**Background**

A rental firm hires out assembly robots to factories for production peaks. Each unit moves to a new site every few months, is handled by people who don't know it, and then runs two shifts a day. The firm needs a floor-mounted four-axis SCARA robot arm for picking, placing and light pressing. It plugs into the firm's existing control cabinets.

**Goals**

- Reach 1,000 mm, vertical stroke 400 mm, payload 10 kg.
- Tool speed in the plane at least 10 m/s; lift at least 2.4 m/s.
- Quarter turn of the fully stretched, loaded arm in 1 s.
- Half a turn of a tool with 0.2 kg·m² in 0.5 s.
- Work as close as 320 mm to the shoulder axis, and swing 145° to each side.
- Tool end usable from mounting level to 300 mm above it.
- Repeat a position within 0.05 mm.

**Constraints**

- 400 units a year; works cost no more than €9,000 without the cabinet.
- Mass up to 65 kg, for the firm's hoists; height up to 1,200 mm in any position.
- Pedestals: four M12 bolts on a 175 mm square, two 6 mm pins.
- Grippers clamp on a plain 20 h7 shaft end, 40 mm long.
- Supply: 200 V three-phase, 2.2 kW of motors, 24 V, and site air at 5 bar.
- The customer needs 24 signal wires and four 6 mm air lines near the tool.
- Nothing that handling can tear off. The load must not fall if power or air fails.
- Dry factory halls, 5 to 40 °C. ISO 10218-1 applies.
- The maker has milling, turning, sheet metal, welding, painting and assembly. Its suppliers offer moulding, forging, every common kind of casting, extrusion, gear cutting, heat treatment, printing and electronics.

## Design

**1. What the stretched arm demands**

I allow about 14 kg at the tool (payload, shaft and carriage), 19 kg in the outer arm and 12 kg in the inner arm. About the shoulder that is 14 × 1.0² + 19 × 0.75² + 12 × 0.3² ≈ 26 kg·m², or about 30 with the drives. A quarter turn in 1 s needs 6.3 rad/s², so about 190 N·m at the shoulder. The elbow must hold about 70 N·m meanwhile. The weight tilts the shoulder bearing with about 310 N·m.

**2. Two arms of 500 mm**

With the elbow bent 147°, equal arms bring the tool to 2 × 500 × cos 73.5° = 284 mm from the shoulder. Arms of 600 and 400 mm would stop at 343 mm and miss the 320 mm target. The outer arm passes over the inner one, so the two can fold.

**3. Wires through the middle of each joint**

A conduit arching from base to outer arm is cheap and easy to change, but it is the first thing a forklift catches. I take the harness through the joints instead. Drawn together it is 22.8 mm thick, so both reducers need hollow shafts: 46 mm bore at the shoulder, 36 mm at the elbow. Acetal guard tubes with a 30 mm bore keep it off the fast shafts.

A motor on the joint's axis would block that way, so each motor stands beside it and drives through a belt. The harness twists 165° over 640 mm at the shoulder, which is 258° a metre; torsion cable for 360° a metre takes that.

**4. Shoulder and elbow drives**

Both joints use the same 750 W motor, to save on variants.

| | Shoulder | Elbow |
|---|---|---|
| Strain wave unit | size 40, 50:1 | size 32, 50:1 |
| Belt | 32 to 48 teeth | 32 to 40 teeth |
| Total ratio | 75:1 | 64:1 (51 × 1.25, as the motor rides on the output side) |
| Needed | 190 N·m | 70 N·m |
| Peak allowed | 375 N·m | 216 N·m |
| Speed | 380°/s | 545°/s |

The elbow motor could give 7.2 × 64 = 460 N·m before losses, so there the reducer sets the limit. The units' crossed roller bearings carry the arms. Their supplier must confirm the tilting moment: at full reach the lift's 600 N thrust and its balance air (section 5) raise it from 310 to about 930 N·m, and full speed in both joints adds about 400 N·m, since the outer arm's mass runs above the bearing. If it can't, larger units must go in.

**5. A fast lift that holds its load**

A ball screw with 20 mm lead would have to turn at 7,200 rpm for 2.4 m/s, and the motor stops at 6,000. A rack with a 20-tooth pinion of module 1.5, behind an 18 to 48 belt, moves 35 mm per motor turn. It reaches 2.76 m/s at 4,700 rpm.

- **Thrust:** the 400 W motor gives 1.27 × 2.67 / 0.015 = 226 N continuously; I use 200 N rated and 600 N peak.
- **Weight:** an air cylinder of 25 mm bore with a 6 mm rod lifts 463 mm² × 0.35 MPa = 162 N. That covers the 138 N of payload, shaft and carriage.
- **Failure:** the motor's 1.6 N·m brake holds 284 N at the rack, twice the load without air.
- **Backlash:** two sprung bronze yokes press the rack into the pinion with 217 N each. Above an estimated 450 N of thrust they yield 0.05 mm and land on adjusters, which opens 2 × 0.05 × tan 20° = 0.04 mm of backlash.

**6. Turning the tool**

A 25 mm ball spline shaft slides and turns in the nose. A cast bracket lifts it through two angular contact bearings. Two belt stages of 18 to 60 give 11:1, so the 300 W motor can stay well back from the nose. At 20 N·m a tool of 0.2 kg·m² gains 100 rad/s², and half a turn takes 2 × √(π/100) = 0.35 s.

**7. An outer arm that opens but is braced against twisting**

Three motors, four belts and the looms must be reachable from above. A closed box would be stiffest, but the drives could not go in. I cast an open tub with 6 mm walls, thinned to 3.5 mm beside the lift motor, and screw three steel plates across it: the elbow motor's, the roll motor's and one on the nose. At its peak of 216 N·m the elbow accelerates about 5 kg·m² at 43 rad/s², so 12 kg × 0.5 m × 43 = 258 N pulls the tool sideways and twists the tub. How far, and with what stress, has still to be worked out.

**8. Landing at the ends of the lift**

The stops sit 2 mm past the stroke, on urethane. At the top, shaft and payload bring ½ × 12 × 2.76² = 46 J, and the carriage with its drive 15 J. Each has its own buffer, so the larger blow bypasses the balls of the bracket's bearings, the bracket and the rack. At the bottom one ring takes all 61 J; the load on those bearings must be calculated before release.

**9. How the pieces are made**

- **Base, both arms, bracket:** A356 sand castings, cored where hollow, with 1.5° draft or more on the main outside faces of the base and arms. The inner arm milled from solid would start as a block of about 33 kg; die-casting tools for pieces this large don't pay at 400 a year.
- **Outer cover:** ABS, injection moulded, 3 mm. Thermoforming can't form the inner screw cups and window skirt in one piece.
- **Motor plates, nose plate, yoke cover, slide, nut plate, user plate, connector plate and sheet covers:** laser cut, with tapped holes where needed. The harness stay is also bent. All are steel except the 8 mm aluminium shoulder plate, which leads motor heat into the top flange.
- **Top flange, elbow collar, countershaft housing:** turned 6061. Shoulder cap and lift housing: milled 6061.
- **Countershaft:** turned 42CrMo4. **Pinion shaft:** 16MnCr5, hobbed and case hardened. **Rack:** C45, teeth cut, hardened, ground and chromed. **Stop post:** turned C45.
- **Top collar, bearing cap, stop sleeve:** turned stainless 303.
- **Yokes:** phosphor bronze, turned and milled. **Yoke springs:** coiled spring steel.
- **Guard tubes:** turned acetal. **Harness shoe:** milled acetal.
- **Two boards:** etched FR4.
- **Bought:** reducers, motors, belts, pulleys, ball spline, cylinder, bearings, sockets, buffers and clips.

**10. Assembly and service**

1. Hang the shoulder unit in the top flange and lower it into the base. Fit plate and motor from below and tension the belt.
2. Bolt on the inner arm, then the elbow unit and the outer arm with its motor.
3. Fit ball spline, roll drive and the ready-built lift drive; screw on the nose plate.
4. Put on the bracket from below and join it to shaft, rack and piston rod.
5. Draw in the harness and close the clips. Beyond the elbow it divides into two looms.
6. Fit the covers, then the top collar. Set the zeros on pins and a gauge block.

The outer cover lifts off over the top collar after three screws and the cylinder's breather are out, because the customer's socket and air outlets sit on their own plate. The roll motor's slide is locked from above, in the arm.

**11. Check against the brief**

| Target | Verdict |
|---|---|
| Reach, stroke, payload | met: 1,000 mm, 400 mm; 10 kg only if the tilting moment is confirmed |
| 10 m/s in the plane | met with the lift raised: 6.63 × 1.0 + 9.51 × 0.5 = 11.4 m/s, if the payload's centre is at most 500 / 1,500 − 0.13 = 0.2 m below the tool end; missed with full payload and the lift down |
| Lift 2.4 m/s | met by the drive: 2.76 m/s; the air cylinder's supplier must confirm it |
| Quarter turn in 1 s | met by calculation: 0.7 s at 375 N·m |
| Half turn of tool in 0.5 s | met by calculation: 0.35 s |
| 320 mm inner radius; 145° swing | met: 284 mm; 165°; longer stops will take part of the surplus |
| Tool end 0 to 300 mm | met: −58 to 342 mm |
| 0.05 mm repeatability | not shown: errors of reducers, belts and arms to be added up, then tested |
| 65 kg | met as drawn: 56 kg by calculation, with 9 kg left for changes |
| 1,200 mm height | met: 1,047 mm at the upper stop |
| Pedestal, gripper, customer lines | met: M12 holes on 175 mm, 44 mm of 20 h7 shaft free below the bracket, with a 1 mm flat and a cone seat, 24 contacts, four 6 mm lines; the rental firm must give the pins' places. The customer's outlets are on the outer arm, 310 to 370 mm from the tool axis |
| 200 V, 2.2 kW | met: 750 + 750 + 400 + 300 W; 24 V at 0.55 A; 3.5 of 5 bar air |
| Nothing to tear off | met for cables and hoses between base and outer arm; plugs at both ends, the air regulator's knob, the balance cylinder and its breather still stand out. Before release, guards must go round the plugs, the knob and the cylinder, at some cost in mass, and the breather must sit flush |
| Load held without power or air | met at rest: 284 N against 138 N; from full speed the brake needs 61 / 308 = 0.2 m, and 61 / 146 = 0.42 m, over the whole stroke, if air fails too. A stronger brake must go in before release, then a test |
| 5 to 40 °C | motor heat under the cover to be worked out, then tested |
| ISO 10218-1 | to be assessed with the cabinet |
| Existing cabinets | not shown: plugs, amplifiers and encoder signals to be matched with the firm's |
| Two shifts a day | not shown: life of reducers, belts, spline, harness and castings to be calculated |
| €9,000 | still to be costed; served by sand castings, laser-cut plates and one motor type for both arm joints |

Weak spots:

- The arms' stop bolts can't take a crash at full speed (about 660 J at the shoulder, 225 J at the elbow). The controller or an outside stop must limit the cell. A runaway arm could still hit someone, so before release both joints' stops need far more travel, taken from the swing that the brief leaves spare (20° at the shoulder, only 4° at the elbow), and lugs and castings that take the blow. A crash test must show that they halt the loaded arm from full speed.
- The harness has no plug at the joints, so a new shoulder or elbow belt means drawing it back.
- The tool gives an estimated 0.01 mm per newton sideways, so settling time must be worked out and tested.
- Stretched and at full speed in both joints, the payload pulls outward with 10 × (0.5 × 6.63² + 0.5 × 16.1²) ≈ 1,500 N. With the lift down it hangs at least 0.53 m below the middle of the ball spline's bearings: 800 N·m or more against a static rating of 500. The controller must slow the arms as the lift goes down. A question to the rental firm, to be settled before release: is 10 m/s needed with 10 kg at the bottom of the stroke? If so, a larger ball spline must go in, which makes the nose bigger and heavier.
- With the elbow at 90° and full payload, holding the outer arm against full shoulder speed takes (14 × 0.5 + 19 × 0.25) × 0.5 × 6.63² = 258 N·m, more than the elbow's 216. The controller must limit that too.

None of the design changes named here and in the table is in the model yet: it still has the stops with too little travel, their present lugs and castings, the 25 mm ball spline, the 1.6 N·m brake, unguarded plugs, knob and cylinder, and a breather that stands out.

design.py (build123d, millimetres) builds the pieces and their assembly, and ends with product, the parts list, where each made piece names the folder of its shop programs. Its other words: bodies: what moves as one, the first standing still; joins: how the copies of a body hold; joints: a tree, each at 0 in the pose drawn; stops: copies that meet at the end of a range; couples: gears, screws, belts and cables; springs: their two ends; cables: drawn only; order: each copy with the way it comes from, and how far; show: about six seconds of the product at work; stands: false if it is held, hung or bolted down; mounted: what a wall, door or bench holds; in_place: wound, tied or threaded where it sits; yearly: how many are made in a year; spec: the ratings, loads, sizes and flows of such a product; drives: what moves each axis; tools: tool points with their payload; unit: two parts of one bought reducer or screw. Part 1 of 5:

FILE: design.py
"""Four-axis SCARA robot: 1,000 mm reach, 400 mm stroke, 10 kg payload."""
import math
from functools import cache

from build123d import *


# ---------------------------------------------------------------- axes and pose
INNER_L, OUTER_L = 500, 500  # shoulder to elbow, elbow to tool shaft
SHOULDER_RANGE, ELBOW_RANGE, ROLL_RANGE, STROKE = 165, 147, 360, 400
OVERRUN = 2  # of the lift at each end, before its stops
SHOULDER_POSE, ELBOW_POSE, LIFT_POSE = -74, 64, 25  # degrees from straight ahead (-x); mm under the top of the stroke
DRAFT = 1.5  # of the castings, degrees
BREAK = 0.4  # chamfer on the cut edges of the base and both arms; the smaller pieces are tumbled

# ---------------------------------------------------------------- base; all heights are above the floor
FOOT, FOOT_H, FOOT_R = 214, 26, 14
FOOT_PARTING = FOOT / 2 + 1.5  # half its length in the parting plane, from which its ends are drafted
FOOT_BOLTS, FOOT_HOLE, FOOT_SEAT_R, FOOT_SEAT_DROP = 175, 14.5, 17, 4  # M12 floor bolts
FOOT_SPOT, FOOT_SPOT_Z = 25, 17.5  # spot faces for their ISO 7089 washers
FOOT_PINS, FOOT_PIN_D = [(-58, -94), (-94, 58)], 6  # H7
RELIEF_W, RELIEF_H = 76, 5
RELIEF_FLARE = 1  # breaks the pads' upright corners
COLUMN_R, COLUMN_IN, COLUMN_TOP = 99, 91, 324
COLUMN_FLARE = [(COLUMN_R, 180), (103, 266), (110, 300), (116.5, COLUMN_TOP)]  # radius, height
HOUSING_HALF, HOUSING_WALL = 74, 7
HOUSING_SIDE = [(30, 282), (160, 277), (171, 170), (141, 148), (30, 121)]  # x, z
SERVICE_AT, SERVICE_LEAN = (161, 222), 6  # the rear face of the housing: x, z and degrees
SERVICE_WINDOW, SERVICE_COVER, SERVICE_SCREWS = (104, 66), (128, 84), (116, 60)
SPINE_HALF, SPINE_X = 69, 127
SPINE_BLEND = (104, 74, 40)  # the slope by which the spine runs into the foot: its end, half width and top
PANEL_X, PANEL_Z = 128, 82  # the connector face
PANEL_WINDOW, PANEL_PLATE, PANEL_SCREWS = (102, 82), (126, 102), (116, 88)
BOTTOM_R, BOTTOM_X, BOTTOM_HALF, BOTTOM_SCREWS = 102, 124, 65, 137  # bottom plate
SHEET, PANEL_T = 2, 3  # cover plates; connector plate
CLAMP_LUG_R, CLAMP_LUG_W, CLAMP_LUG_Z = 81, 14, (288, 298)  # six lugs inside the column, by which the casting is screwed down for machining
BASE_EARTH = (118, -10, 17)  # a pad inside the rear wall
RIM_R, RIM_TOP, RIM_CROWN = 116.5, 341, 346
RIM_PILOT_R, RIM_HUB, RIM_BORE_LOW = 96, 310, 308
RIM_SCREW_R, RIM_SCREWS = 105, (45, 90, 135, 180, 225, 270, 315)
SCALLOPS, SCALLOP_R, SCALLOP_AT, SCALLOP_LOW = (30, 150, 210, 330), 10, 121, 300
STOP_R = 104  # shoulder stop, behind the neck
SHOULDER_STOP, ELBOW_STOP = dict(m=14, stud=17, d=22, h=17), dict(m=10, stud=15, d=16, h=13)  # thread and buffer
# To find its zero, each arm is turned until its stop lug meets a setting pin in a reamed hole; the works measures that angle and records it.
# The lift is set on a gauge block between bracket and nose, and the roll by the flat on the tool end.
SETTING_D, SETTING_DEPTH, SETTING_SPOT, SHOULDER_SETTING, ELBOW_SETTING = 5, 10, 8, 22, 213  # H7; the holes' angles

# ---------------------------------------------------------------- inner arm
INNER_R = (92, 77)  # half width at the shoulder and at the elbow
INNER_LOW, INNER_EDGE, INNER_TOP, INNER_BEVEL = 386, 439, 447, 14
INNER_WALL = 7
NECK_R, NECK_LOW = 86, 349
BELLY_R, BELLY_LOW = (82, 56), 361
KNEE_R, KNEE_L, KNEE_LOW, KNEE_SOLE = 70, 75, 364, BELLY_LOW - 1  # the oval boss under the elbow
CAP_R = 105
CAP_SCREWS = [(-80, 0), (70, 62), (70, -62)]
EYE_BOLTS, EYE_M, EYE_LOW = [(86, 30)], 10, 419  # under the cap, for two DIN 580 eye bolts; the folded robot hangs on them and on a sling round the knee
WELL_R, WELL_FLOOR, DECK_LOW = 66, 373, 429
HATCH_R, HATCH_COVER_R, HATCH_SCREW_R, HATCH_DECK = 52, 63, 58, 374
COLLAR_R, COLLAR_TOP = (75.5, 67), 461
ELBOW_STOP_R, ELBOW_STOP_ANGLE, STOP_BOSS_LOW = 101, 21, 430

# ---------------------------------------------------------------- outer arm and cover
TUB_LOW, TUB_TOP, TUB_WALL, TUB_FLOOR, TUB_PAD, PAD_R = 464, 540, 6, 472, 472, 8
TUB_R_LOW, TUB_R_TOP = (70, 57), (75, 68)  # half width at the elbow and at the nose
BAY_X, BAY_LOW, BAY_WALL = (295, 450), 500, 3.5  # thinner walls beside the lift motor and its pulleys
NOSE_BOSS_R, NOSE_BOSS_BLEND = (38.5, 46), 5  # a cone: its radius below and at the tub
NOSE_BOSS_LOW = 446  # level with the elbow's hub, so that both faces are one datum
COVER_LOW, COVER_BAND, COVER_WALL = 534, 546, 3
COVER_BLEND, CUP_BLEND, CUP_R, CUP_WALL = COVER_WALL / 2, 0.7, 5.8, 2.2  # inside corners, and beside the washers; the screws' cups, whose wall the window's skirt has too
COVER_R, CREASE_R, ROOF_R = (79.5, 72.5), (67, 66), (44, 29)
CREASE, ROOF = (70, 612, 2100), (100, 632, 2500)  # arcs in the side view: x and z of the crest, radius
ELBOW, TOOL = (INNER_L, 0), (OUTER_L, 0)
WINDOW_X, WINDOW_W, USER_SCREWS = (110, 222), 48, [(160, 38)]  # opening in the roof over the user plate; the cover's screws beside it
SOCKET_AT, BUTTON_AT, AIR_AT = (133, 0), (210, 0), [(166, 11), (166, -11), (188, 11), (188, -11)]
SHAFT_PAD, SHAFT_HOLE = 598, 48  # the buffer ring fills this hole, and the top collar can sink through it
LUG_LOW, LUG_HALF, LUG_L = 451, 8, 36  # the elbow's stop lug, a rib along the arm
NOTCHES, NOTCH_D, NOTCH_TOP = [(50, 66), (456, 55.5)], 10, 468  # spot faces in the tub's lower edges

# ---------------------------------------------------------------- tool shaft, rack, cylinder and bracket
SHAFT_D, SHAFT_BORE, SHAFT_END_D, SHAFT_LOW, SHAFT_TOP = 25, 14, 20, 317, 1010  # tool end: 20 h7
TOOL_FLAT, TOOL_FLAT_Z, TOOL_CONE_D, TOOL_CONE_Z = 1, (322, 342), 4, 350  # a flat clocks the tool, and a cone seat for a set screw keeps it on
SHAFT_SEAT_D, SHAFT_SHOULDER, SHAFT_NECK, FINE = 22, 399, 994, 1  # M22x1 under the bracket's bearings and in the top collar
SLEEVE_D, SLEEVE_H, SLEEVE_FOOT, SLEEVE_FOOT_D = 29, 20, 3, 27  # the shaft's own upper stop, clamped between its shoulder and the bracket's bearings
SLEEVE_LOW = SHAFT_SHOULDER - SLEEVE_FOOT
TOP_COLLAR_D, TOP_COLLAR_LOW, TOP_COLLAR_H = 44, 979, 41
TOP_COLLAR_SCREWS, TOP_COLLAR_SCREW_Z = (45, 135), 8
SHAFT_GROOVE_W, SHAFT_GROOVE = 5.2, 1.5  # in which the collar's locking screws sit
RACK_AT, RACK_D, RACK_LOW, RACK_TOP = (433, 8), 20, 393, 979
RACK_SEAT_W, RACK_FLATS_L, RACK_PLAY = 17, 5.5, 0.15  # its foot is clocked in the bracket, with play taken off its flats
RACK_FLATS = RACK_SEAT_W - RACK_PLAY
CYLINDER_AT, CYLINDER_D, CYLINDER_BORE, CYLINDER_LOW, CYLINDER_TOP, ROD_D = (426, -19), 27, 25, 485, 942, 6
BRACKET_TOP, BRACKET_ARM_LOW, BRACKET_LOW = 398, 378, 361
BOWL = [(21, BRACKET_LOW), (30, 373), (33.6, 386), (34, BRACKET_TOP)]  # radius, height
BRACKET_SWEEP = [(23, 364), (52, BRACKET_ARM_LOW)], 42  # the arm's underside sweeps down into the bowl: the arc's ends and radius
BRACKET_CAP_D, BRACKET_SCREW_R = 62, 26
STOP_POST_AT = (448, -18)

# ---------------------------------------------------------------- hidden drives
PLATE, LIFT_PLATE, SHOULDER_PLATE, SLOT = 5, 4, 8, 5  # motor plates and the travel in their slots
PITCH, PITCH_LINE, BELT_BACK, PULLEY_FLANGE = 5, 0.57, 1.3, 1.5  # 5GT belts and pulleys, whose teeth fill their grooves
GROOVE = [(1.98, 0), (1.65, 0.12), (1.47, 0.43), (1.32, 0.98), (0.98, 1.55), (0, 1.97)]  # half a groove, across and deep: tip radius, flank, root
BELT_W, WIDE_BELT_W = 15, 25
# each belt: teeth of the large pulley, of the small pulley and of the belt
SHOULDER_BELT, ELBOW_BELT, LIFT_BELT = (48, 32, 69), (40, 32, 68), (48, 18, 65)
ROLL_MOTOR_BELT, ROLL_BELT = (60, 18, 73), (60, 18, 168)
REDUCER_RATIO = 50
# hollow strain wave units: flange, its thickness and bolt circle, screw, body, depth under the seat, output height, diameter and bolt circle, shaft, bore
SHOULDER_UNIT = dict(od=175, ft=14, pcd=158, m=6, body=140, depth=40, out=30, out_d=118, out_pcd=88, shaft=55, bore=46, end_d=64, end_pcd=55, end=-54)
ELBOW_UNIT = dict(od=142, ft=11, pcd=132, m=5, body=115, depth=26, out=25, out_d=97, out_pcd=72, shaft=44, bore=36, end_d=54, end_pcd=45, end=51)
SHOULDER_SEAT, ELBOW_SEAT, UNIT_SCREWS, PILOT, INPUT_THREAD, INPUT_GRIP = 326, 424, 12, 3, 12, 21
SHOULDER_OUT, ELBOW_OUT = SHOULDER_SEAT + SHOULDER_UNIT["out"], ELBOW_SEAT + ELBOW_UNIT["out"]
HUB_R = ELBOW_UNIT["out_d"] / 2 + 7  # under the outer arm
COLLAR_LOW, COLLAR_BORE, COLLAR_SCREW_R = ELBOW_SEAT + ELBOW_UNIT["ft"], 116, 62.5
# servomotors: flange, length, pilot, bolt circle, its holes (tapped in the lift's), shaft, its length and key
ARM_MOTOR = dict(size=80, length=96, pilot=70, pcd=90, hole=6.6, shaft=19, out=35, key=6)
LIFT_MOTOR = dict(size=80, length=96, pilot=70, pcd=90, hole=5, shaft=14, out=25, key=5)
ROLL_MOTOR = dict(size=60, length=78, pilot=50, pcd=70, hole=5.5, shaft=14, out=30, key=5)
MOTOR_FLANGE, ENCODER_H = 8, 18
SHOULDER_PLATE_Z, SHOULDER_POST_R, SHOULDER_POST_L, SHOULDER_BELT_Z = 232, 79, 70, 257
NUT_PLATE, NUT_PLATE_HOLE, NUT_PLATE_TAIL, NUT_PLATE_EYE = 80, 60, (56, 20), (48, 6)  # it slides with the shoulder motor: side, way for the pulley, the tail's end and width, its eye's place and size
# Three steel plates are screwed across the outer arm's tub and close it against twisting: the elbow motor's, the roll motor's and one on the nose.
ELBOW_PLATE_Z, ELBOW_BELT_Z, ELBOW_LUGS, ELBOW_LUG_W = 506, 486, [(-8, 52), (50, 52), (108, 52)], 17
ROLL_PLATE_Z, ROLL_LUGS, ROLL_LUG_W = 526, [(146, 56), (201, 56), (256, 54)], 14  # the heads of these bolts stand out under the arm's edges
ROLL_POST_Z, ROLL_POSTS = 476, [(135, 38)]  # standoffs that help carry the roll motor's plate
NOSE_PLATE, NOSE_SCREW_R, NOSE_SCREW_X, NOSE_LUG_R, NOSE_LUG_LOW = 4, 59.5, (462, 388), 6.5, 516
ROLL_BELT_Z, ROLL_MOTOR_BELT_Z = 490.5, 514
SLIDE, SLIDE_SLOTS, SLIDE_PULLEY_WAY = (64, 92), (39, 78), 34  # the roll motor's slide, and the way for its pulley in the plate under it
SLIDE_IN, SLIDE_OUT = 7, 2  # its travel: the belt passes the flanges at 5.5 in
ARM_EARTH, EARTH_PAD_Z = (325, 47), 473  # the earth stud's head stands out under the arm
TUB_RIB_X, ARM_RIBS_X = 360, (170, 260, 350)
GUARD_D, GUARD_BORE, GUARD_L, GUARD_FLANGE, GUARD_SCREW_R = 34, 30, (141, 111), 60, 25  # lengths at shoulder and elbow: each ends in its motor plate's hole
GUARD_HOLE = GUARD_D + SLOT + 1
LIFT_ENDS = LIFT_POSE - STROKE - OVERRUN, LIFT_POSE + OVERRUN
BUFFER_RING = (28, 44, 30)
# At the top, each mass has its own buffer, and both give 10 together: shaft and payload (46 J) land on a ring in the spline nut, the carriage and its drive (15 J) on the buffer over the post.
NOSE_RING, NOSE_RING_ROOM, LIFT_BUFFER = (26, 38, 30), 43, dict(m=6, stud=6, d=25, h=20)
NOSE_RING_LOW = SLEEVE_LOW + SLEEVE_H + LIFT_ENDS[1]
SPLINE_D, SPLINE_FLANGE, SPLINE_SCREW_R, SPLINE_LOW, SPLINE_TOP, SPLINE_BEARINGS = 66, 82, 37, 447, 491, (453, 485)  # its outer part
SPLINE_NUT_D, SPLINE_NUT_TOP, NUT_FLANGE_D, NUT_FLANGE_Z, NUT_SCREW_R = 48, TOP_COLLAR_LOW + LIFT_ENDS[0] - BUFFER_RING[2], 65, (492, 499), 28
COUNTER_BEARING, COUNTER_BEARING_Z, COUNTER_SPAN, COUNTER_SCREW_R = (15, 42, 13), 514, 52, 31.5  # two 6302 on the countershaft, and the length over both
COUNTER_D, COUNTER_HOUSING_D, CIRCLIP = COUNTER_BEARING[0], 50, dict(t=1.75, groove=44.5, slot=1.85, wide=4.1)  # DIN 472
# Two sprung yokes guide the rack by its back and press it into the pinion on both flanks, with 217 N each: that keeps the mesh shut to 450 N of thrust.
# Beyond that they land on their adjusters, which are screwed home at the rack's tightest place, turned back by the yoke's lift and locked.
MODULE, PINION_TEETH, PINION_Z = 1.5, 20, 545
YOKE_D, YOKE_SPAN, YOKE_COVER, YOKE_SCREWS = 26, 42, (72, 50, 4), (56, 38)
YOKE_LIFT, YOKE_BACK, ADJUSTER_L = 0.05, 0.5, 20  # to the adjuster's tip, and to the cover
YOKE_SPRING = dict(wire=2, outer=12, active_coils=3, free_length=17, fitted_length=13)
PINION_X = RACK_AT[0] - RACK_D / 2 + MODULE - MODULE * PINION_TEETH / 2
PINION_FACE, RACK_GAPS = (1.5, 15.5), (-10, 85)  # across the arm; first and last gap, counted from the pinion
LIFT_X, LIFT_Y, LIFT_TOP = (383, 448), (-30, 34), 588  # lift housing
LIFT_STEP, LIFT_FRONT, LIFT_LEDGE, AIR_WAY = 30, 461, 507, (418, -10, 8)  # it is wider and longer above the roll belt; the rebate for the air fitting: x, y, radius
LIFT_SCREWS, LIFT_DOWELS, LIFT_POST, NIPPLE_AT = [(391, 21), (391, -21), (442, 24), (410, -23)], [(404, 24), (404, -10)], (392, 0), (PINION_X, RACK_AT[1])
LIFT_PLATE_SCREWS, LIFT_BELT_Y = (34, 52), 49.5
RACK_HOLE, ROD_HOLE = 22, 13
USER_POST_L, COVER_POST_L = 85, 20  # standoffs under the user plate and under the cover's nose
USER_PLATE_Z = ROLL_PLATE_Z + PLATE + USER_POST_L
USER_TOP = USER_PLATE_Z + PLATE
BUNDLE_D, WRAP_D, BALANCE_TUBE = 22.8, 25.4, 8  # the harness drawn together, and over its wrap in the inner arm
CLIP_D, WRAP_CLIP_D, WIDE_LOOM_D, LOOM_D = 22, 25, 16, 13  # each clip is 0.3 to 1 smaller than what it holds, so that its lining grips
CLIP_EAR, CLIP_WALL, CLIP_LEGS = 7.5, 2.3, 1.6  # from its bore to its screw, band with lining, both legs
CLIP_R, CLIP_TAB = CLIP_D / 2 + CLIP_WALL, CLIP_D / 2 + CLIP_EAR
LOOP_X, LOOP_HALF, LOOP_LOW, LOOP_R, RISER_LOW = -50, 45, 45, 32, 75  # the harness's loop in the column
STAY_T, STAY_X, STAY_W, STAY_FOOT, STAY_H, STAY_CLIP, STAY_SCREWS = 3, -15, 54, 33, 44, 35, [(-41, 12)]
LOOP_CLIP, WELL_CLIP, WELL_EARTH = (LOOP_X + CLIP_TAB, 0), (50, -WRAP_CLIP_D / 2 - CLIP_EAR), (-51, 0)
WELL_POST_L, JUNCTION_POST_L = 20, 12
BOW_HIGH, BOW_LOW, BOW_R = WELL_FLOOR + WELL_POST_L + WRAP_CLIP_D / 2 + CLIP_WALL, 381, 80  # the middle of the harness in the inner arm
BOW, WRAP_X = [(130, 0, BOW_HIGH), (285, 38, (BOW_HIGH + BOW_LOW) / 2), (440, 0, BOW_LOW)], (36, 451)
WELL_BEND, KNEE_BEND, KNEE_RISE = 28.5, 31, INNER_L + 3  # its two bends, and where it rises in the elbow's guard tube
SHOE_X, SHOE_W, SHOE_TOP, SHOE_GROOVE, SHOE_SCREWS = (452, 520), 32, 391, (24, 10), [(500, 0), (513, 0)]  # it carries the harness round the knee; the groove's width and corners
LOOM_Y, LOOM_SEAT, LOOM_STUD = 52, 566, 6  # a loom runs along each side of the outer arm, in clips on standoffs
REAR_LOOM_CLIPS, FRONT_LOOM_CLIPS = [(32, 1, LOOM_D), (32, -1, WIDE_LOOM_D)], [(147, 1, LOOM_D), (147, -1, WIDE_LOOM_D), (212, -1, LOOM_D)]  # x, side and size, on the elbow's and the roll's plate
# the back of the base, in the plane of each plate
MAIN_SOCKET_AT, USER_SOCKET_AT, ENCODER_SOCKET_AT, EARTH_AT = (-25, 17), (28, 20), (30, -8.5), (0, -9)
INLETS_AT = [(20 * k, -28) for k in range(-2, 3)]  # four user lines and the balance air
MAIN_SOCKET, USER_SOCKET = dict(flange=46, holes=36, body=34), dict(flange=36, holes=28, body=24)
REGULATOR_AT, BATTERY_AT = (30, 0), (-19, 0)
BATTERY_BOARD, BATTERY_HOLES = (62, 60), (50, 52)
CELL_AT, CELL_PEGS = (-26, -12), [(2.75, 6), (49.23, -6)]  # the AA holder's first pin, and its pegs from there
CLINCH_D, CLINCH_L = 4.2, 8  # self-clinching standoffs M3
JUNCTION_BOARD, JUNCTION_HOLES, JUNCTION_AT = (36, 72), 64, (-40, 0)
BOARD_T, PLUG_TOP = 1.6, 11.5
THREAD = {3: 0.5, 4: 0.7, 5: 0.8, 6: 1, 8: 1.25, 10: 1.5, 14: 2}  # pitches
DEPTH = {4: 8, 5: 11, 6: 12, 8: 16}  # of blind threads
CLEAR = {3: 3.4, 4: 4.5, 5: 5.5, 6: 6.6, 8: 9}
HEAD_ROOM = {3: 6, 4: 8, 5: 10, 6: 11, 8: 14}
COUNTERSINK = 11.2  # for M5
FIT, SLIDE_FIT, UNIT_FIT, RIM_FIT = 0.02, 0.05, 0.08, 0.14  # play of a small pilot, a slide, a reducer and the top flange, taken off the male part


# ================================================================ helpers
UP, DOWN = (Align.CENTER, Align.CENTER, Align.MIN), (Align.CENTER, Align.CENTER, Align.MAX)
SLOPE = math.tan(math.radians(DRAFT))


def polar(r, angle, centre=(0, 0)):
    return centre[0] + r * math.cos(math.radians(angle)), centre[1] + r * math.sin(math.radians(angle))


def ring(r, count, start=0, centre=(0, 0)):
    return [polar(r, start + 360 * k / count, centre) for k in range(count)]


def grid(w, h, centre=(0, 0)):
    return [(centre[0] + i * w / 2, centre[1] + j * h / 2) for i, j in ((1, 1), (-1, 1), (-1, -1), (1, -1))]


def both(*points):
    return [(x, side * y) for x, y in points for side in (1, -1)]


def level(z):
    return Plane.XY.offset(z)


def egg_runs(radii, length):
    """A link's plan as four runs of points: round the near axis, one side, round the far axis, the other side."""
    r0, r1 = radii
    a = math.degrees(math.acos((r0 - r1) / length))
    near = [polar(r0, a + (360 - 2 * a) * k / 12) for k in range(13)]
    far = [polar(r1, -a + 2 * a * k / 12, (length, 0)) for k in range(13)]
    side = lambda p, q: [(p[0] + (q[0] - p[0]) * k / 12, p[1] + (q[1] - p[1]) * k / 12) for k in range(13)]
    return near, side(near[-1], far[0]), far, side(far[-1], near[0])


def egg(radii, z, inset=0, length=INNER_L):
    """The plan of a link at height z: two arcs and their tangents."""
    near, _, far, _ = egg_runs([r - inset for r in radii], length)
    with BuildSketch(level(z)) as plan:
        with BuildLine():
            ThreePointArc(near[0], near[6], near[-1])
            Line(near[-1], far[0])
            ThreePointArc(far[0], far[6], far[-1])
            Line(far[-1], near[0])
        make_face()
    return plan.sketch


def section(points):
    """A half section (radius, z) to revolve about z."""
    with BuildSketch(Plane.XZ) as half:
        with BuildLine():
            Polyline(points, close=True)
        make_face()
    return half.sketch


def turned(points):
    revolve(section(points), axis=Axis.Z)


def post(at, r, z0, z1, mode=Mode.ADD, lean=0):
    """An upright cylinder; with lean, a cast boss that narrows toward z1."""
    with Locations(Location((*at, z0), (0 if z1 > z0 else 180, 0, 0))):
        if lean:
            Cone(r, r - lean * abs(z1 - z0), abs(z1 - z0), align=UP, mode=mode)
        else:
            Cylinder(r, abs(z1 - z0), align=UP, mode=mode)


def bore(at, d, z0, z1):
    post(at, d / 2, z0, z1, Mode.SUBTRACT)


def slab(side, half, inset=0, corner=0, edge=0):
    """A side view (x, z) drawn out to both sides of the base's parting plane, with draft."""
    with BuildSketch() as view:
        Polygon(*side, align=None)
        if inset:
            offset(amount=-inset, kind=Kind.INTERSECTION)
        if corner:
            fillet(view.vertices(), corner)
    with BuildPart() as block:
        extrude(Plane.XZ * view.sketch, amount=half, taper=DRAFT, dir=(0, -1, 0))
        if edge:
            fillet(block.faces().sort_by(Axis.Y)[0].edges(), edge)
        mirror(about=Plane.XZ)
    return block.part


def tapped(at, m, z, way, depth=0):
    """A blind thread that runs from z the given way, drilled three pitches deeper."""
    end = z + way * (depth or DEPTH[m])
    bore(at, m, z, end)
    bore(at, m - THREAD[m], z, end + way * 3 * THREAD[m])


def lead_in(at, d, z, way, size=0.5):
    """The chamfer at the mouth of a bore that runs from z the given way."""
    with Locations(Location((*at, z), (0 if way > 0 else 180, 0, 0))):
        Cone(d / 2 + size, d / 2, size, align=UP, mode=Mode.SUBTRACT)


def break_rim(at, d, z, way):
    """The chamfer round a boss that runs from its face at z the given way."""
    r = d / 2
    revolve(Pos(*at) * section([(r - BREAK, z), (r + BREAK, z), (r + BREAK, z + 2 * way * BREAK)]), axis=Axis((*at, 0), (0, 0, 1)), mode=Mode.SUBTRACT)


def break_flank(radii, length, z, x0=-100, x1=600):
    """The chamfer between a link's flank and a face that looks up at z."""
    with BuildPart() as cutter:
        with Locations((x0, 0, z)):
            Box(x1 - x0, 3 * radii[0], 2 * BREAK, align=(Align.MIN, Align.CENTER, Align.MAX))
        loft([egg(radii, z - 2 * BREAK, -BREAK, length), egg(radii, z, BREAK, length)], ruled=True, mode=Mode.SUBTRACT)
    add(cutter.part, mode=Mode.SUBTRACT)


def break_line(points, z):
    """The chamfer along the straight edges of a face that looks down at z. The piece lies on their left."""
    for a, b in zip(points, points[1:]):
        along = Vector(b) - Vector(a)
        with BuildSketch(Plane((*a, z), x_dir=(-along.Y, along.X, 0), z_dir=along)) as corner:
            Polygon((BREAK, 0), (-BREAK, 2 * BREAK), (-BREAK, 0), align=None)
        extrude(corner.sketch, amount=along.length, dir=along.normalized(), mode=Mode.SUBTRACT)


def flats_at(part, z):
    return part.faces().filter_by(Plane.XY).filter_by_position(Axis.Z, z - 0.01, z + 0.01)


def keyway(d, w, z0, z1):
    """DIN 6885 keyway in a hub, toward +x."""
    with Locations((0, 0, z0)):
        Box(keyway_top(d, w), w, z1 - z0, align=(Align.MIN, Align.CENTER, Align.MIN), mode=Mode.SUBTRACT)


def keyway_top(d, w):
    return d / 2 + key_rise(w) + 0.3


def key_rise(w):
    return 2 if w == 5 else 2.5


def key_seat(d, z, length, w=5, mode=Mode.SUBTRACT):
    """A round-ended key along a shaft, toward +x: its seat, or the key itself."""
    with BuildSketch(Plane.YZ.offset(d / 2 + key_rise(w) - w)) as outline:
        with Locations((0, z)):
            SlotOverall(length, w, rotation=90)
    extrude(outline.sketch, amount=w, mode=mode)


def pitch_r(teeth):
    return teeth * PITCH / (2 * math.pi)


def tip_r(teeth):
    return round(pitch_r(teeth) - PITCH_LINE, 2)


def toothed_rim(teeth, width, flanges=(1, -1)):
    """A pulley's solid blank about the middle of its belt, with a groove on +x and a flange on the sides named."""
    tip, half = tip_r(teeth), width / 2 + (1 if flanges else 0.5)
    tooth = [(-u, depth) for u, depth in GROOVE[:-1]] + GROOVE[::-1] + [(PITCH / 2, 0), (PITCH - GROOVE[0][0], 0)]
    with BuildSketch(level(-half)) as rim:
        with BuildLine():
            for k in range(teeth):
                points = [polar(tip - depth, 360 * (k + u / PITCH) / teeth) for u, depth in tooth]
                for j in range(0, len(points) - 1, 2):
                    ThreePointArc(*points[j:j + 3])
        make_face()
    extrude(rim.sketch, amount=2 * half, dir=(0, 0, 1))
    for side in flanges:
        post((0, 0), tip + 2.5, side * half, side * (half + PULLEY_FLANGE))


def centres(belt):
    """Distance between the pulleys of a belt."""
    r1, r2, length = pitch_r(belt[0]), pitch_r(belt[1]), belt[2] * PITCH
    c = length / 4
    for _ in range(30):
        a = math.asin((r1 - r2) / c)
        c = (length - math.pi * (r1 + r2) - 2 * a * (r1 - r2)) / (2 * math.cos(a))
    return c


def belt_path(belt, turn=0):
    """With the large pulley at the origin, turned so, and the small one on +x: the point s along the belt and h outside it, the place of a tooth, and the small pulley's turn."""
    r1, r2, c = pitch_r(belt[0]), pitch_r(belt[1]), centres(belt)
    a = math.asin((r1 - r2) / c)
    run, wrap = c * math.cos(a), r2 * (math.pi - 2 * a)

    def point(s, h):
        s %= belt[2] * PITCH
        if s < run:
            return (r1 + h) * math.sin(a) + s * math.cos(a), (r1 + h) * math.cos(a) - s * math.sin(a)
        if s < run + wrap:
            return polar(r2 + h, math.degrees(math.pi / 2 - a - (s - run) / r2), (c, 0))
        if s < 2 * run + wrap:
            s -= run + wrap
            return c + (r2 + h) * math.sin(a) - s * math.cos(a), -(r2 + h) * math.cos(a) - s * math.sin(a)
        return polar(r1 + h, math.degrees(a - math.pi / 2 - (s - 2 * run - wrap) / r1))

    tooth = (r1 * (math.pi / 2 - a - math.radians(turn))) % PITCH
    return point, tooth, math.degrees(math.pi / 2 - a - (tooth - run) / r2) % (360 / belt[1]), (0, run, run + wrap, 2 * run + wrap)


SHOULDER_MOTOR_X, ELBOW_MOTOR_X = centres(SHOULDER_BELT), centres(ELBOW_BELT)
COUNTER_X = OUTER_L - centres(ROLL_BELT)
ROLL_MOTOR_X = COUNTER_X + centres(ROLL_MOTOR_BELT)
SLIDE_SCREWS = grid(*SLIDE_SLOTS, (ROLL_MOTOR_X + (SLIDE_OUT - SLIDE_IN) / 2, 0))
SHOULDER_POSTS = [polar(SHOULDER_POST_R, a) for a in (60, 90, 120, 240, 270, 300)]
ELBOW_STOPS = [polar(ELBOW_STOP_R, 180 + side * ELBOW_STOP_ANGLE, ELBOW) for side in (1, -1)]
HATCH_SCREWS, GUARD_SCREWS = ring(HATCH_SCREW_R, 4, 45, ELBOW), ring(GUARD_SCREW_R, 4, 45)
COVER_POSTS = [(at, USER_TOP) for at in both(*USER_SCREWS)] + [(LIFT_POST, LIFT_TOP + COVER_POST_L)]
SHOULDER_PIN, ELBOW_PIN = polar(STOP_R, SHOULDER_SETTING), polar(ELBOW_STOP_R, ELBOW_SETTING, ELBOW)
NOSE_SCREWS = both(polar(NOSE_SCREW_R, 60, TOOL), (NOSE_SCREW_X[0], NOSE_SCREW_R + 1)) + [(NOSE_SCREW_X[1], -NOSE_SCREW_R - 2)]
CLAMP_LUG_ANGLES = (0, 30, 150, 180, 210, 330)  # between the standoffs of the shoulder motor's plate


def flange_holes(unit, centre=(0, 0)):
    return ring(unit["pcd"] / 2, UNIT_SCREWS, 15, centre)


def output_holes(unit):
    return ring(unit["out_pcd"] / 2, UNIT_SCREWS, 15)


def input_holes(unit):
    return ring(unit["end_pcd"] / 2, 6)


def motor_holes(motor, x=0):
    return ring(motor["pcd"] / 2, 4, 45, (x, 0))


def socket_holes(socket, at):
    return grid(socket["holes"], socket["holes"], at)


def loom_posts(clips):
    return [(x, side * (LOOM_Y - d / 2 - CLIP_EAR)) for x, side, d in clips]


# ================================================================ outer shapes, as cast or moulded
STOCK = 2  # left on the castings for machining
# the feet of ribs, pads and bosses inside the castings are drawn sharp; the foundry's core boxes round them
SERVICE = Plane((SERVICE_AT[0], 0, SERVICE_AT[1]), x_dir=(0, 1, 0), z_dir=(math.cos(math.radians(SERVICE_LEAN)), 0, math.sin(math.radians(SERVICE_LEAN))))
PANEL = Plane((PANEL_X, 0, PANEL_Z), x_dir=(0, 1, 0), z_dir=(1, 0, 0))
EARTH_PAD = Plane(BASE_EARTH, x_dir=(0, 1, 0), z_dir=(-1, 0, 0))


@cache
def base_skin():
    half, low, high = FOOT_PARTING, -STOCK - SLOPE * FOOT / 2, COLUMN_TOP + STOCK + SLOPE * RIM_R
    seat = FOOT_H - FOOT_SEAT_DROP
    with BuildPart() as seats:  # the lowered corners, on which the floor bolts bear
        with BuildSketch():
            with GridLocations(FOOT_BOLTS + 40, FOOT_BOLTS + 40, 2, 2):
                RectangleRounded(40 + 2 * FOOT_SEAT_R, 40 + 2 * FOOT_SEAT_R, FOOT_SEAT_R - 1)
        extrude(amount=FOOT_H + 1)
        add(slab([(-150, -9), (150, -9), (150, seat), (-150, seat)], 150), mode=Mode.SUBTRACT)
    with BuildPart() as skin:
        add(slab([(-half, low), (half, low), (half, FOOT_H), (-half, FOOT_H)], FOOT / 2))
        fillet([e for e in skin.edges() if abs(e.center().Y) > FOOT / 2 - 1 and abs(e.center().X) > half - 9], FOOT_R)
        add(seats.part, mode=Mode.SUBTRACT)
        with BuildSketch(Plane.XZ):  # waisted column
            with BuildLine():
                Polyline((COLUMN_FLARE[-1][0], COLUMN_TOP), (COLUMN_FLARE[-1][0], COLUMN_TOP + 9), (0, COLUMN_TOP + 9), (0, 10), (COLUMN_R + 6, 10), (COLUMN_R + 6, FOOT_H - 3))
                RadiusArc((COLUMN_R + 6, FOOT_H - 3), (COLUMN_R, FOOT_H + 8), 13.1)
                Line((COLUMN_R, FOOT_H + 8), COLUMN_FLARE[0])
                Spline(COLUMN_FLARE, tangents=((0, 1), (0.35, 1)))
            make_face()
        revolve(axis=Axis.Z)
        add(slab([(-150, -9), (150, -9), (150, high), (-150, high)], 150), mode=Mode.INTERSECT)
        add(slab(HOUSING_SIDE, HOUSING_HALF, corner=9, edge=5))
        blend = [e for e in skin.edges(Select.NEW) if e.center().Z > 100]
        fillet(blend, 4)
        add(slab([(30, low), (SPINE_X, low), (SPINE_X, 165), (30, 165)], SPINE_HALF))
        end, wide, top = SPINE_BLEND
        for side in (1, -1):
            loft([Pos(0, side * y, 0) * section([(60, z0), (x, z0), (x, z1), (60, z1)]) for y, x, z0, z1 in ((SPINE_HALF - 1, end, 12, top + 3), (wide, end - 2, 13, seat - 3))])
        w, h = PANEL_PLATE[0] / 2 + 1, PANEL_PLATE[1] / 2 + 3
        add(slab([(SPINE_X - 6, PANEL_Z - h), (PANEL_X + STOCK + 1, PANEL_Z - h), (PANEL_X + STOCK + 1, PANEL_Z + h), (SPINE_X - 6, PANEL_Z + h)], w))
    return skin.part


@cache
def inner_arm_skin():
    rise, knee = INNER_EDGE - INNER_LOW, Pos(INNER_L - KNEE_L, 0)
    with BuildPart() as skin:
        loft([egg(INNER_R, INNER_LOW), egg(INNER_R, INNER_EDGE, SLOPE * rise), egg(INNER_R, INNER_TOP, SLOPE * rise + INNER_BEVEL)], ruled=True)
        loft([egg(BELLY_R, BELLY_LOW, 5), egg(BELLY_R, BELLY_LOW + 4, 1), egg(BELLY_R, INNER_LOW)], ruled=True)
        post((0, 0), CAP_R - STOCK, INNER_TOP, INNER_EDGE + STOCK, Mode.SUBTRACT, lean=0.1)
        post((0, 0), NECK_R, INNER_LOW, NECK_LOW - STOCK, lean=SLOPE)
        loft([knee * egg((KNEE_R, KNEE_R), z, inset, KNEE_L) for z, inset in ((KNEE_SOLE, 7), (KNEE_LOW + 6, 1), (INNER_LOW, 0))], ruled=True)
        fillet(skin.faces().filter_by_position(Axis.Z, INNER_LOW - 0.01, INNER_LOW + 0.01)[0].inner_wires()[0].edges(), 3)
        post(ELBOW, KNEE_R - 7, BELLY_LOW, NECK_LOW - STOCK, lean=SLOPE)  # a foot that is faced level with the neck as a datum, and cut off last
        with BuildSketch(level(BELLY_LOW + 1)):  # lug of the shoulder stop
            with Locations((STOP_R - 12, 0)):
                RectangleRounded(40, 22, 4)
        extrude(amount=NECK_LOW - BELLY_LOW, taper=2 * DRAFT)
    return skin.part


@cache
def outer_arm_skin():
    with BuildPart() as skin:
        loft([egg(TUB_R_LOW, TUB_LOW, length=OUTER_L), egg(tub_radii(TUB_TOP + STOCK), TUB_TOP + STOCK, length=OUTER_L)], ruled=True)
        fillet(skin.faces().sort_by(Axis.Z)[0].edges(), 4)
        with Locations((*TOOL, NOSE_BOSS_LOW - STOCK)):
            Cone(*NOSE_BOSS_R, TUB_LOW - NOSE_BOSS_LOW + STOCK, align=UP)
        post((0, 0), HUB_R, TUB_LOW, NOSE_BOSS_LOW - STOCK, lean=SLOPE)
        with BuildSketch(level(TUB_LOW)):
            with Locations((ELBOW_STOP_R, 0)):
                SlotOverall(LUG_L, 2 * LUG_HALF)
        extrude(amount=LUG_LOW - TUB_LOW, taper=2 * DRAFT)
        hub, lug, nose = skin.faces().filter_by(Plane.XY).filter_by_position(Axis.Z, TUB_LOW - 0.01, TUB_LOW + 0.01)[0].inner_wires().sort_by(Axis.X)
        fillet(hub.edges() + lug.edges(), 3)
        fillet(nose.edges(), NOSE_BOSS_BLEND)
    return skin.part


def tub_radii(z):
    return [low + (top - low) * (z - TUB_LOW) / (TUB_TOP - TUB_LOW) for low, top in zip(TUB_R_LOW, TUB_R_TOP)]


def arch(arc, x):
    """Height at x of an arc in the side view."""
    return arc[1] - arc[2] + math.sqrt(arc[2] ** 2 - (x - arc[0]) ** 2)


@cache
def cover_skin(wall=0):
    """The cover as a solid, or with wall, the room in it: band, leaning sides, crease, rounded shoulder and arched roof."""
    def hoop(radii, inset, height):
        return Wire([Edge.make_spline([Vector(x, y, height(x)) for x, y in run], parameters=list(range(13))) for run in egg_runs([r - inset for r in radii], OUTER_L)])

    crease, roof = (lambda x: arch(CREASE, x) - 0.45 * wall), (lambda x: arch(ROOF, x) - wall + 0.6)
    shoulder = [(c + r) / 2 + 2.2 for c, r in zip(CREASE_R, ROOF_R)]
    sides = [hoop(COVER_R, wall, lambda x: COVER_LOW), hoop(COVER_R, wall + 0.4, lambda x: COVER_BAND), hoop(COVER_R, wall + 1.6, lambda x: COVER_BAND + 2), hoop(CREASE_R, 0.95 * wall, crease)]
    crown = [sides[-1], hoop(shoulder, 0.6 * wall, lambda x: (crease(x) + roof(x)) / 2 + 2.4), hoop(ROOF_R, 0.2 * wall, roof)]
    above = [crown[-1], hoop(ROOF_R, 5, lambda x: ROOF[1] + 9)]
    faces = [*Shell.make_loft(sides, ruled=True).faces(), *Shell.make_loft(crown).faces(), *Shell.make_loft(above, ruled=True).faces(), Face(sides[0]), Face(above[-1])]
    with BuildPart() as skin:
        add(Solid(Shell(faces)).fix())
        with BuildSketch(Plane.XZ):
            with BuildLine():
                roof_line = ThreePointArc(*[(x, arch(ROOF, x) - wall) for x in (-100, 250, 600)])
                Polyline(roof_line @ 1, (600, COVER_LOW - 9), (-100, COVER_LOW - 9), roof_line @ 0)
            make_face()
        extrude(amount=100, both=True, mode=Mode.INTERSECT)
    return skin.part


@cache
def base_room():
    """What the core leaves free in the base, with its prints at top, bottom and back."""
    with BuildPart() as room:
        post((0, 0), COLUMN_IN, -40, COLUMN_TOP + 40)
        add(slab(HOUSING_SIDE, HOUSING_HALF - HOUSING_WALL, inset=HOUSING_WALL + 1, corner=5, edge=4))
        add(slab([(30, -40), (SPINE_X - HOUSING_WALL, -40), (SPINE_X - HOUSING_WALL, 175), (30, 175)], SPINE_HALF - HOUSING_WALL - 1))
        for plane, size in ((PANEL, PANEL_WINDOW), (SERVICE, SERVICE_WINDOW)):
            with BuildSketch(plane.offset(-20)):
                RectangleRounded(*size, 6)
            extrude(amount=50)
        with Locations(EARTH_PAD):
            post((0, 0), 7, 0, -6, Mode.SUBTRACT, lean=-0.2)
        with BuildSketch(level(CLAMP_LUG_Z[0])):
            for a in CLAMP_LUG_ANGLES:
                SlotCenterPoint(polar(COLUMN_IN, a), polar(CLAMP_LUG_R, a), CLAMP_LUG_W)
        extrude(amount=CLAMP_LUG_Z[1] - CLAMP_LUG_Z[0], mode=Mode.SUBTRACT)
    return room.part


@cache
def inner_arm_room():
    """What the core leaves free in the inner arm, with its prints at the shoulder and the elbow."""
    w = INNER_WALL
    with BuildPart() as solid:  # what stands in the box: shoulder deck, ribs, the elbow's seat ring and stop bosses
        post((0, 0), CAP_R + 7, DECK_LOW, INNER_TOP)
        for at in CAP_SCREWS:
            post(at, 8, DECK_LOW, DECK_LOW - 4, lean=0.3)
        post(ELBOW, INNER_R[1] + 3, ELBOW_SEAT - 17, INNER_TOP)
        for at in both(*EYE_BOLTS):
            post(at, EYE_M + 1, DECK_LOW, EYE_LOW, lean=0.1)
        for at in ELBOW_STOPS:
            post(at, 11.5, INNER_TOP, STOP_BOSS_LOW, lean=0.1)
        post(ELBOW_PIN, 7, INNER_TOP, INNER_TOP - SETTING_DEPTH - 4, lean=0.1)
        with Locations([(x, 0, INNER_TOP) for x in ARM_RIBS_X]):
            Box(6, 200, 20, align=DOWN)
    with BuildPart() as belly:
        extrude(egg(BELLY_R, BELLY_LOW + w, w + 2), amount=30)
        fillet(belly.edges().group_by(Axis.Z)[0], 3)
        post((0, 0), NECK_R - 6, BELLY_LOW, WELL_FLOOR + STOCK, Mode.SUBTRACT)
        for at in HATCH_SCREWS:
            post(at, 9, BELLY_LOW, HATCH_DECK, Mode.SUBTRACT)
        extrude(Pos(INNER_L - KNEE_L, 0) * egg((KNEE_R, KNEE_R), HATCH_DECK, w + 1, KNEE_L), amount=INNER_LOW + 10 - HATCH_DECK)
    with BuildPart() as room:
        loft([egg(INNER_R, INNER_LOW + w, w), egg(INNER_R, INNER_EDGE - 4, w + 1.3), egg(INNER_R, INNER_TOP - w, w + 10)], ruled=True)
        fillet(room.edges().group_by(Axis.Z)[0] + room.edges().group_by(Axis.Z)[-1], 3)
        add(solid.part, mode=Mode.SUBTRACT)
        add(belly.part)
        post((0, 0), WELL_R, DECK_LOW - 5, INNER_EDGE)
        post((0, 0), WELL_R, INNER_EDGE, INNER_TOP + 30, lean=SLOPE)
        post(ELBOW, ELBOW_UNIT["body"] / 2 - 2.5, INNER_LOW, INNER_TOP)
        post(ELBOW, ELBOW_UNIT["od"] / 2 - STOCK, ELBOW_SEAT + STOCK, INNER_TOP + 30, lean=SLOPE)
        post(ELBOW, HATCH_R, INNER_LOW, KNEE_LOW)
        post(ELBOW, HATCH_R, KNEE_LOW, NECK_LOW - 25, lean=SLOPE)
    return room.part


def tub_pads():
    """Machined pads on the outer arm's floor: centre, radius and height."""
    return [((0, 0), 41, TUB_PAD), (TOOL, SPLINE_FLANGE / 2 + 2, TUB_PAD), *[(at, PAD_R, ROLL_POST_Z) for at in both(*ROLL_POSTS)], (ARM_EARTH, PAD_R - 1, EARTH_PAD_Z)]


def tub_lugs():
    """The rows of lugs under the two motor plates: places, width and height."""
    return [(ELBOW_LUGS, ELBOW_LUG_W, ELBOW_PLATE_Z), (ROLL_LUGS, ROLL_LUG_W, ROLL_PLATE_Z)]


def tub_half(x, z):
    """Half the width inside the tub's walls."""
    near, far = tub_radii(z)
    return near + (far - near) * x / OUTER_L - TUB_WALL


@cache
def outer_arm_room():
    """What the core leaves free in the outer arm, with its prints over the rim and through the nose."""
    rim, (x0, x1) = TUB_TOP + STOCK, BAY_X
    with BuildPart() as bay:
        loft([egg(tub_radii(min(z, rim)), z, wall, OUTER_L) for z, wall in ((BAY_LOW - 6, TUB_WALL + 0.5), (BAY_LOW, BAY_WALL), (rim, BAY_WALL), (rim + 20, TUB_WALL + 3))], ruled=True)
        with BuildSketch(Plane.XZ):
            Polygon((x0 + 4, TUB_FLOOR), (x1 - 4, TUB_FLOOR), (x1, rim), (x1 - 4, rim + 30), (x0 + 4, rim + 30), (x0, rim), align=None)
        extrude(amount=100, both=True, mode=Mode.INTERSECT)
    with BuildPart() as room:
        loft([*[egg(tub_radii(z), z, TUB_WALL, OUTER_L) for z in (TUB_FLOOR, rim)], egg(tub_radii(rim), rim + 30, TUB_WALL + 3, OUTER_L)], ruled=True)
        fillet(room.faces().sort_by(Axis.Z)[0].edges(), 3)
        add(bay.part)
        for at, r, top in tub_pads():
            post(at, r + 0.5, TUB_FLOOR - 1, top + STOCK, Mode.SUBTRACT, lean=2 * SLOPE)
        with BuildSketch(level(TUB_FLOOR - 1)):  # seat of the lift housing
            with Locations((sum(LIFT_X) / 2, 0)):
                RectangleRounded(LIFT_X[1] - LIFT_X[0] + 4, 2 * LIFT_STEP + 4, 4)
        extrude(amount=TUB_PAD + STOCK - TUB_FLOOR + 1, taper=3, mode=Mode.SUBTRACT)
        for places, w, top in tub_lugs():
            with BuildSketch(level(top + STOCK)):
                with Locations([(x, y + math.copysign(12, y)) for x, y in both(*places)]):
                    SlotOverall(24 + w, w, rotation=90)
            extrude(amount=TUB_FLOOR - 1 - top - STOCK, taper=-1, mode=Mode.SUBTRACT)
        for at in NOSE_SCREWS:
            post(at, NOSE_LUG_R, NOSE_LUG_LOW, rim, Mode.SUBTRACT)
        x, foot, top = TUB_RIB_X, TUB_FLOOR - 1, TUB_FLOOR + 3  # a rib across the floor, low under the belt and rising at the walls
        with BuildSketch(Plane.YZ.offset(x - 2.5)) as rib:
            Polygon((-75, foot), (75, foot), (75, top + 45), (55, top), (-55, top), (-75, top + 45), align=None)
        with BuildSketch(Plane.XZ, mode=Mode.PRIVATE) as taper:
            Polygon((x - 2.5, foot), (x + 2.5, foot), (x + 1.5, top + 45), (x - 1.5, top + 45), align=None)
        add(Solid.extrude(rib.sketch.face(), (5, 0, 0)) & Solid.extrude(Pos(0, -80, 0) * taper.sketch.face(), (0, 160, 0)), mode=Mode.SUBTRACT)
        post(TOOL, SPLINE_D / 2 - 2.5, TUB_PAD + 3, NOSE_BOSS_LOW - 12, lean=2 * SLOPE)  # bored afterwards
    return room.part


@cache
def cover_room():
    """The room in the cover, round the cups of its screws, the skirt of its window and the back of the flat at the shaft. The cups and the skirt are blended into the roof."""
    with BuildPart() as room:
        add(cover_skin(COVER_WALL))
        for at, z in COVER_POSTS:
            post(at, CUP_R + CUP_WALL, z, ROOF[1] + 2, Mode.SUBTRACT, lean=-0.04)
            fillet(room.edges(Select.NEW), COVER_BLEND)
        with BuildSketch(level(USER_TOP)):
            with Locations((sum(WINDOW_X) / 2, 0)):
                RectangleRounded(WINDOW_X[1] - WINDOW_X[0] + 2 * CUP_WALL, WINDOW_W + 2 * CUP_WALL, 6 + CUP_WALL)
        extrude(amount=15, taper=-3, mode=Mode.SUBTRACT)
        fillet(room.edges(Select.NEW), COVER_BLEND)
        with Locations((*TOOL, SHAFT_PAD - COVER_WALL)):
            Cone(SHAFT_HOLE / 2 + 4, SHAFT_HOLE / 2 + 10, 12, align=UP, mode=Mode.SUBTRACT)
    return room.part

@cache
def cover_cuts():
    """What is taken from the cover's outside: window, flat, screw wells and holes."""
    with BuildPart() as cuts:
        for at, z in COVER_POSTS:
            post(at, CUP_R, z + COVER_WALL, ROOF[1] + 2, lean=-0.04)
            fillet(cuts.edges(Select.LAST).sort_by(Axis.Z)[0], CUP_BLEND)
            post(at, 3.25, z - 1, z + 5, lean=-0.06)
        with BuildSketch(level(USER_TOP - 1)):
            with Locations((sum(WINDOW_X) / 2, 0)):
                RectangleRounded(WINDOW_X[1] - WINDOW_X[0], WINDOW_W, 6)
        extrude(amount=15, taper=-3)
        with Locations((*TOOL, SHAFT_PAD)):
            Cone(SHAFT_HOLE / 2 + 2.5, SHAFT_HOLE / 2 + 7.5, 10, align=UP)
        fillet(flats_at(cuts, SHAFT_PAD).edges(), COVER_BLEND)
        post(TOOL, SHAFT_HOLE / 2 + 0.5, SHAFT_PAD + 1, SHAFT_PAD - 9, lean=0.05)
        post(RACK_AT, RACK_D / 2 + 3, 614, 602, lean=0.05)
        post(CYLINDER_AT, CYLINDER_D / 2 + 3.5, 615, 602, lean=0.05)
    return cuts.part


def bracket_places():
    """Rack, piston rod and stop post, from the tool shaft."""
    return [(x - OUTER_L, y) for x, y in (RACK_AT, CYLINDER_AT, STOP_POST_AT)]


@cache
def bracket_casting():
    rack, rod, _ = bracket_places()
    top, ((foot, crest), sweep_r) = BRACKET_TOP + STOCK, BRACKET_SWEEP
    with BuildPart() as blank:
        with BuildSketch(level(top)):
            with BuildLine():
                corners = [(0, 20), (rack[0] - 12, rack[1] + 17), (rod[0] - 14, rod[1] - 13), (0, -22)]
                Polyline(corners, close=True)
            make_face()
            fillet(vertices().filter_by(lambda v: v.X < -1), 11)
        extrude(amount=BRACKET_LOW - top, taper=2)
        with BuildSketch(Plane.XZ):
            with BuildLine():
                RadiusArc(foot, crest, sweep_r)
                Polyline(crest, (100, BRACKET_ARM_LOW), (100, top), (0, top), (0, foot[1]), foot)
            make_face()
        revolve(axis=Axis.Z, mode=Mode.INTERSECT)
        fillet(blank.edges().filter_by(lambda e: foot[1] + 1 < e.center().Z < BRACKET_ARM_LOW + 0.01 and e.center().X < -1 and not (e.geom_type == GeomType.CIRCLE and abs(e.radius - crest[0]) < 0.01)), 2)
        with BuildSketch(Plane.XZ):
            with BuildLine():
                Spline(BOWL, tangents=((1, 0.75), (0.03, 1)))
                Polyline(BOWL[-1], (BOWL[-1][0] + 0.06, top), (0, top), (0, BRACKET_LOW), BOWL[0])
            make_face()
        revolve(axis=Axis.Z)
        fillet(blank.edges(Select.NEW).filter_by(lambda e: e.center().Z < BRACKET_TOP), 2.5)
    return blank.part


# ================================================================ made pieces: base
def bottom_outline(grow=0):
    with BuildSketch() as outline:
        Circle(BOTTOM_R + grow)
        with Locations((BOTTOM_X / 2, 0)):
            RectangleRounded(BOTTOM_X + 2 * grow, 2 * (BOTTOM_HALF + grow), 8)
    return outline.sketch


BACK_PLATES = [(PANEL, PANEL_SCREWS), (SERVICE, SERVICE_SCREWS)]


def behind_plates():
    """What lies behind the flats of the connector plate and the service cover."""
    with BuildPart() as behind:
        with Locations(PANEL):
            Box(PANEL_PLATE[0] + 12, PANEL_PLATE[1] + 12, 9, align=UP)
        with Locations(SERVICE):
            Box(200, 160, 20, align=UP)
    return behind.part


def foot_relief():
    """The foot stands on its four corners."""
    with BuildSketch(level(RELIEF_H)) as relief:
        Circle(BOTTOM_R + 1.5)
        mouth = FOOT / 2 - RELIEF_FLARE
        for angle, half, end in [(0, SPINE_HALF + 1, SPINE_X + 15)] + [(a, RELIEF_W / 2, FOOT / 2 + 18) for a in (90, 180, 270)]:
            side = [(0, half), (mouth, half), (mouth + 5, half + 5), (end, half + 5)]
            Polygon(*[(x, -y) for x, y in side], *side[::-1], rotation=angle, align=None)
    return relief.sketch


def foot_top(at):
    """The height of the foot's drafted top at a place."""
    return FOOT_H - SLOPE * abs(at[1])


def relief_edges():
    """The foot's outer edges between its pads, as far as a chamfer mill reaches."""
    half, gap = FOOT / 2, RELIEF_W / 2 - 6
    front = [(SLOPE * abs(y) - FOOT_PARTING, y) for y in (gap, 0, -gap)]
    spine = [(half + 5, -SPINE_HALF), *[(SPINE_X - SLOPE * abs(y), y) for y in (-SPINE_HALF, 0, SPINE_HALF)], (half + 5, SPINE_HALF)]
    return [[(-gap, -half), (gap, -half)], spine, [(gap, half), (-gap, half)], front]


@cache
def make_base():
    with BuildPart() as base:
        add(base_skin())
        add(base_room(), mode=Mode.SUBTRACT)
        with Locations((0, 0, COLUMN_TOP)):
            Box(400, 400, 20, align=UP, mode=Mode.SUBTRACT)
        extrude(foot_relief(), amount=-20, mode=Mode.SUBTRACT)
        Box(400, 400, 20, align=DOWN, mode=Mode.SUBTRACT)
        chamfer(flats_at(base, 0).edges(), BREAK)
        for points in relief_edges():
            break_line(points, RELIEF_H)
        add(behind_plates(), mode=Mode.SUBTRACT)
        for plane, screws in BACK_PLATES:
            with Locations(plane):
                for at in grid(*screws):
                    tapped(at, 4, 0, -1)
        bore((0, 0), 2 * RIM_PILOT_R, COLUMN_TOP, RIM_BORE_LOW)
        lead_in((0, 0), 2 * RIM_PILOT_R, COLUMN_TOP, -1)
        break_rim((0, 0), 2 * RIM_R, COLUMN_TOP, -1)
        for a in RIM_SCREWS:
            tapped(polar(RIM_SCREW_R, a), 6, COLUMN_TOP, -1)
        for a in CLAMP_LUG_ANGLES:
            bore(polar(CLAMP_LUG_R, a), CLEAR[6], *CLAMP_LUG_Z)
        for a in SCALLOPS:
            bore(polar(SCALLOP_AT, a), 2 * SCALLOP_R, COLUMN_TOP, SCALLOP_LOW)
            lead_in(polar(SCALLOP_AT, a), 2 * SCALLOP_R, COLUMN_TOP, -1, BREAK)
        for at in grid(FOOT_BOLTS, FOOT_BOLTS):
            bore(at, FOOT_HOLE, 0, FOOT_H + 1)
            lead_in(at, FOOT_HOLE, 0, 1, BREAK)
            bore(at, FOOT_SPOT, FOOT_SPOT_Z, FOOT_H)
            lead_in(at, FOOT_HOLE, FOOT_SPOT_Z, -1, BREAK)
        for at in FOOT_PINS:
            bore(at, FOOT_PIN_D, 0, FOOT_H + 1)
            lead_in(at, FOOT_PIN_D, 0, 1, BREAK)
            lead_in(at, FOOT_PIN_D, foot_top(at), -1, BREAK)
        for at in grid(BOTTOM_SCREWS, BOTTOM_SCREWS):
            tapped(at, 4, RELIEF_H, 1)
        with Locations(EARTH_PAD):
            bore((0, 0), 5, 0, BASE_EARTH[0] - SPINE_X)
    return base.part


RIM_SEAT, STOP_SEAT = COLUMN_TOP + 11, 342  # under the screw heads and under the stop
RIM_OUTSIDE = [(RIM_PILOT_R - 1, RIM_HUB), (RIM_PILOT_R - RIM_FIT / 2, RIM_HUB + 1), (RIM_PILOT_R - RIM_FIT / 2, COLUMN_TOP), (RIM_R, COLUMN_TOP), (RIM_R, RIM_TOP - 1), (RIM_R - 1, RIM_TOP), (91, RIM_CROWN)]
RIM_INSIDE = [(88.5, RIM_CROWN), (88, RIM_CROWN - 0.5), (88, SHOULDER_SEAT), (70.5, SHOULDER_SEAT), (70, SHOULDER_SEAT - 0.5), (70, RIM_HUB)]


def setting_hole(at, z):
    bore(at, SETTING_D, z, z - SETTING_DEPTH)
    bore(at, SETTING_D - 0.2, z, z - SETTING_DEPTH - 1)


@cache
def make_top_flange():
    with BuildPart() as flange:
        turned(RIM_OUTSIDE + RIM_INSIDE)
        for m, places in ((6, flange_holes(SHOULDER_UNIT)), (8, SHOULDER_POSTS)):
            for at in places:
                bore(at, m, SHOULDER_SEAT, RIM_HUB)
        for a in RIM_SCREWS:
            bore(polar(RIM_SCREW_R, a), CLEAR[6], RIM_CROWN, COLUMN_TOP)
            bore(polar(RIM_SCREW_R, a), HEAD_ROOM[6], RIM_CROWN, RIM_SEAT)
        bore((STOP_R, 0), SHOULDER_STOP["d"] + 2, RIM_CROWN, STOP_SEAT)
        bore((STOP_R, 0), SHOULDER_STOP["m"], STOP_SEAT, COLUMN_TOP)
        bore(SHOULDER_PIN, SETTING_SPOT, RIM_CROWN, STOP_SEAT)
        setting_hole(SHOULDER_PIN, STOP_SEAT)
        for a in SCALLOPS:
            bore(polar(SCALLOP_AT, a), 2 * SCALLOP_R, RIM_CROWN, COLUMN_TOP)
    return flange.part


def holes(places, d):
    with Locations(places):
        Circle(d / 2, mode=Mode.SUBTRACT)


def slots(places, m):
    with Locations(places):
        SlotCenterToCenter(SLOT, CLEAR[m], mode=Mode.SUBTRACT)


@cache
def make_bottom_plate():
    with BuildPart() as plate:
        with BuildSketch():
            add(bottom_outline())
            holes(grid(BOTTOM_SCREWS, BOTTOM_SCREWS), CLEAR[4])
        extrude(amount=SHEET)
    return plate.part
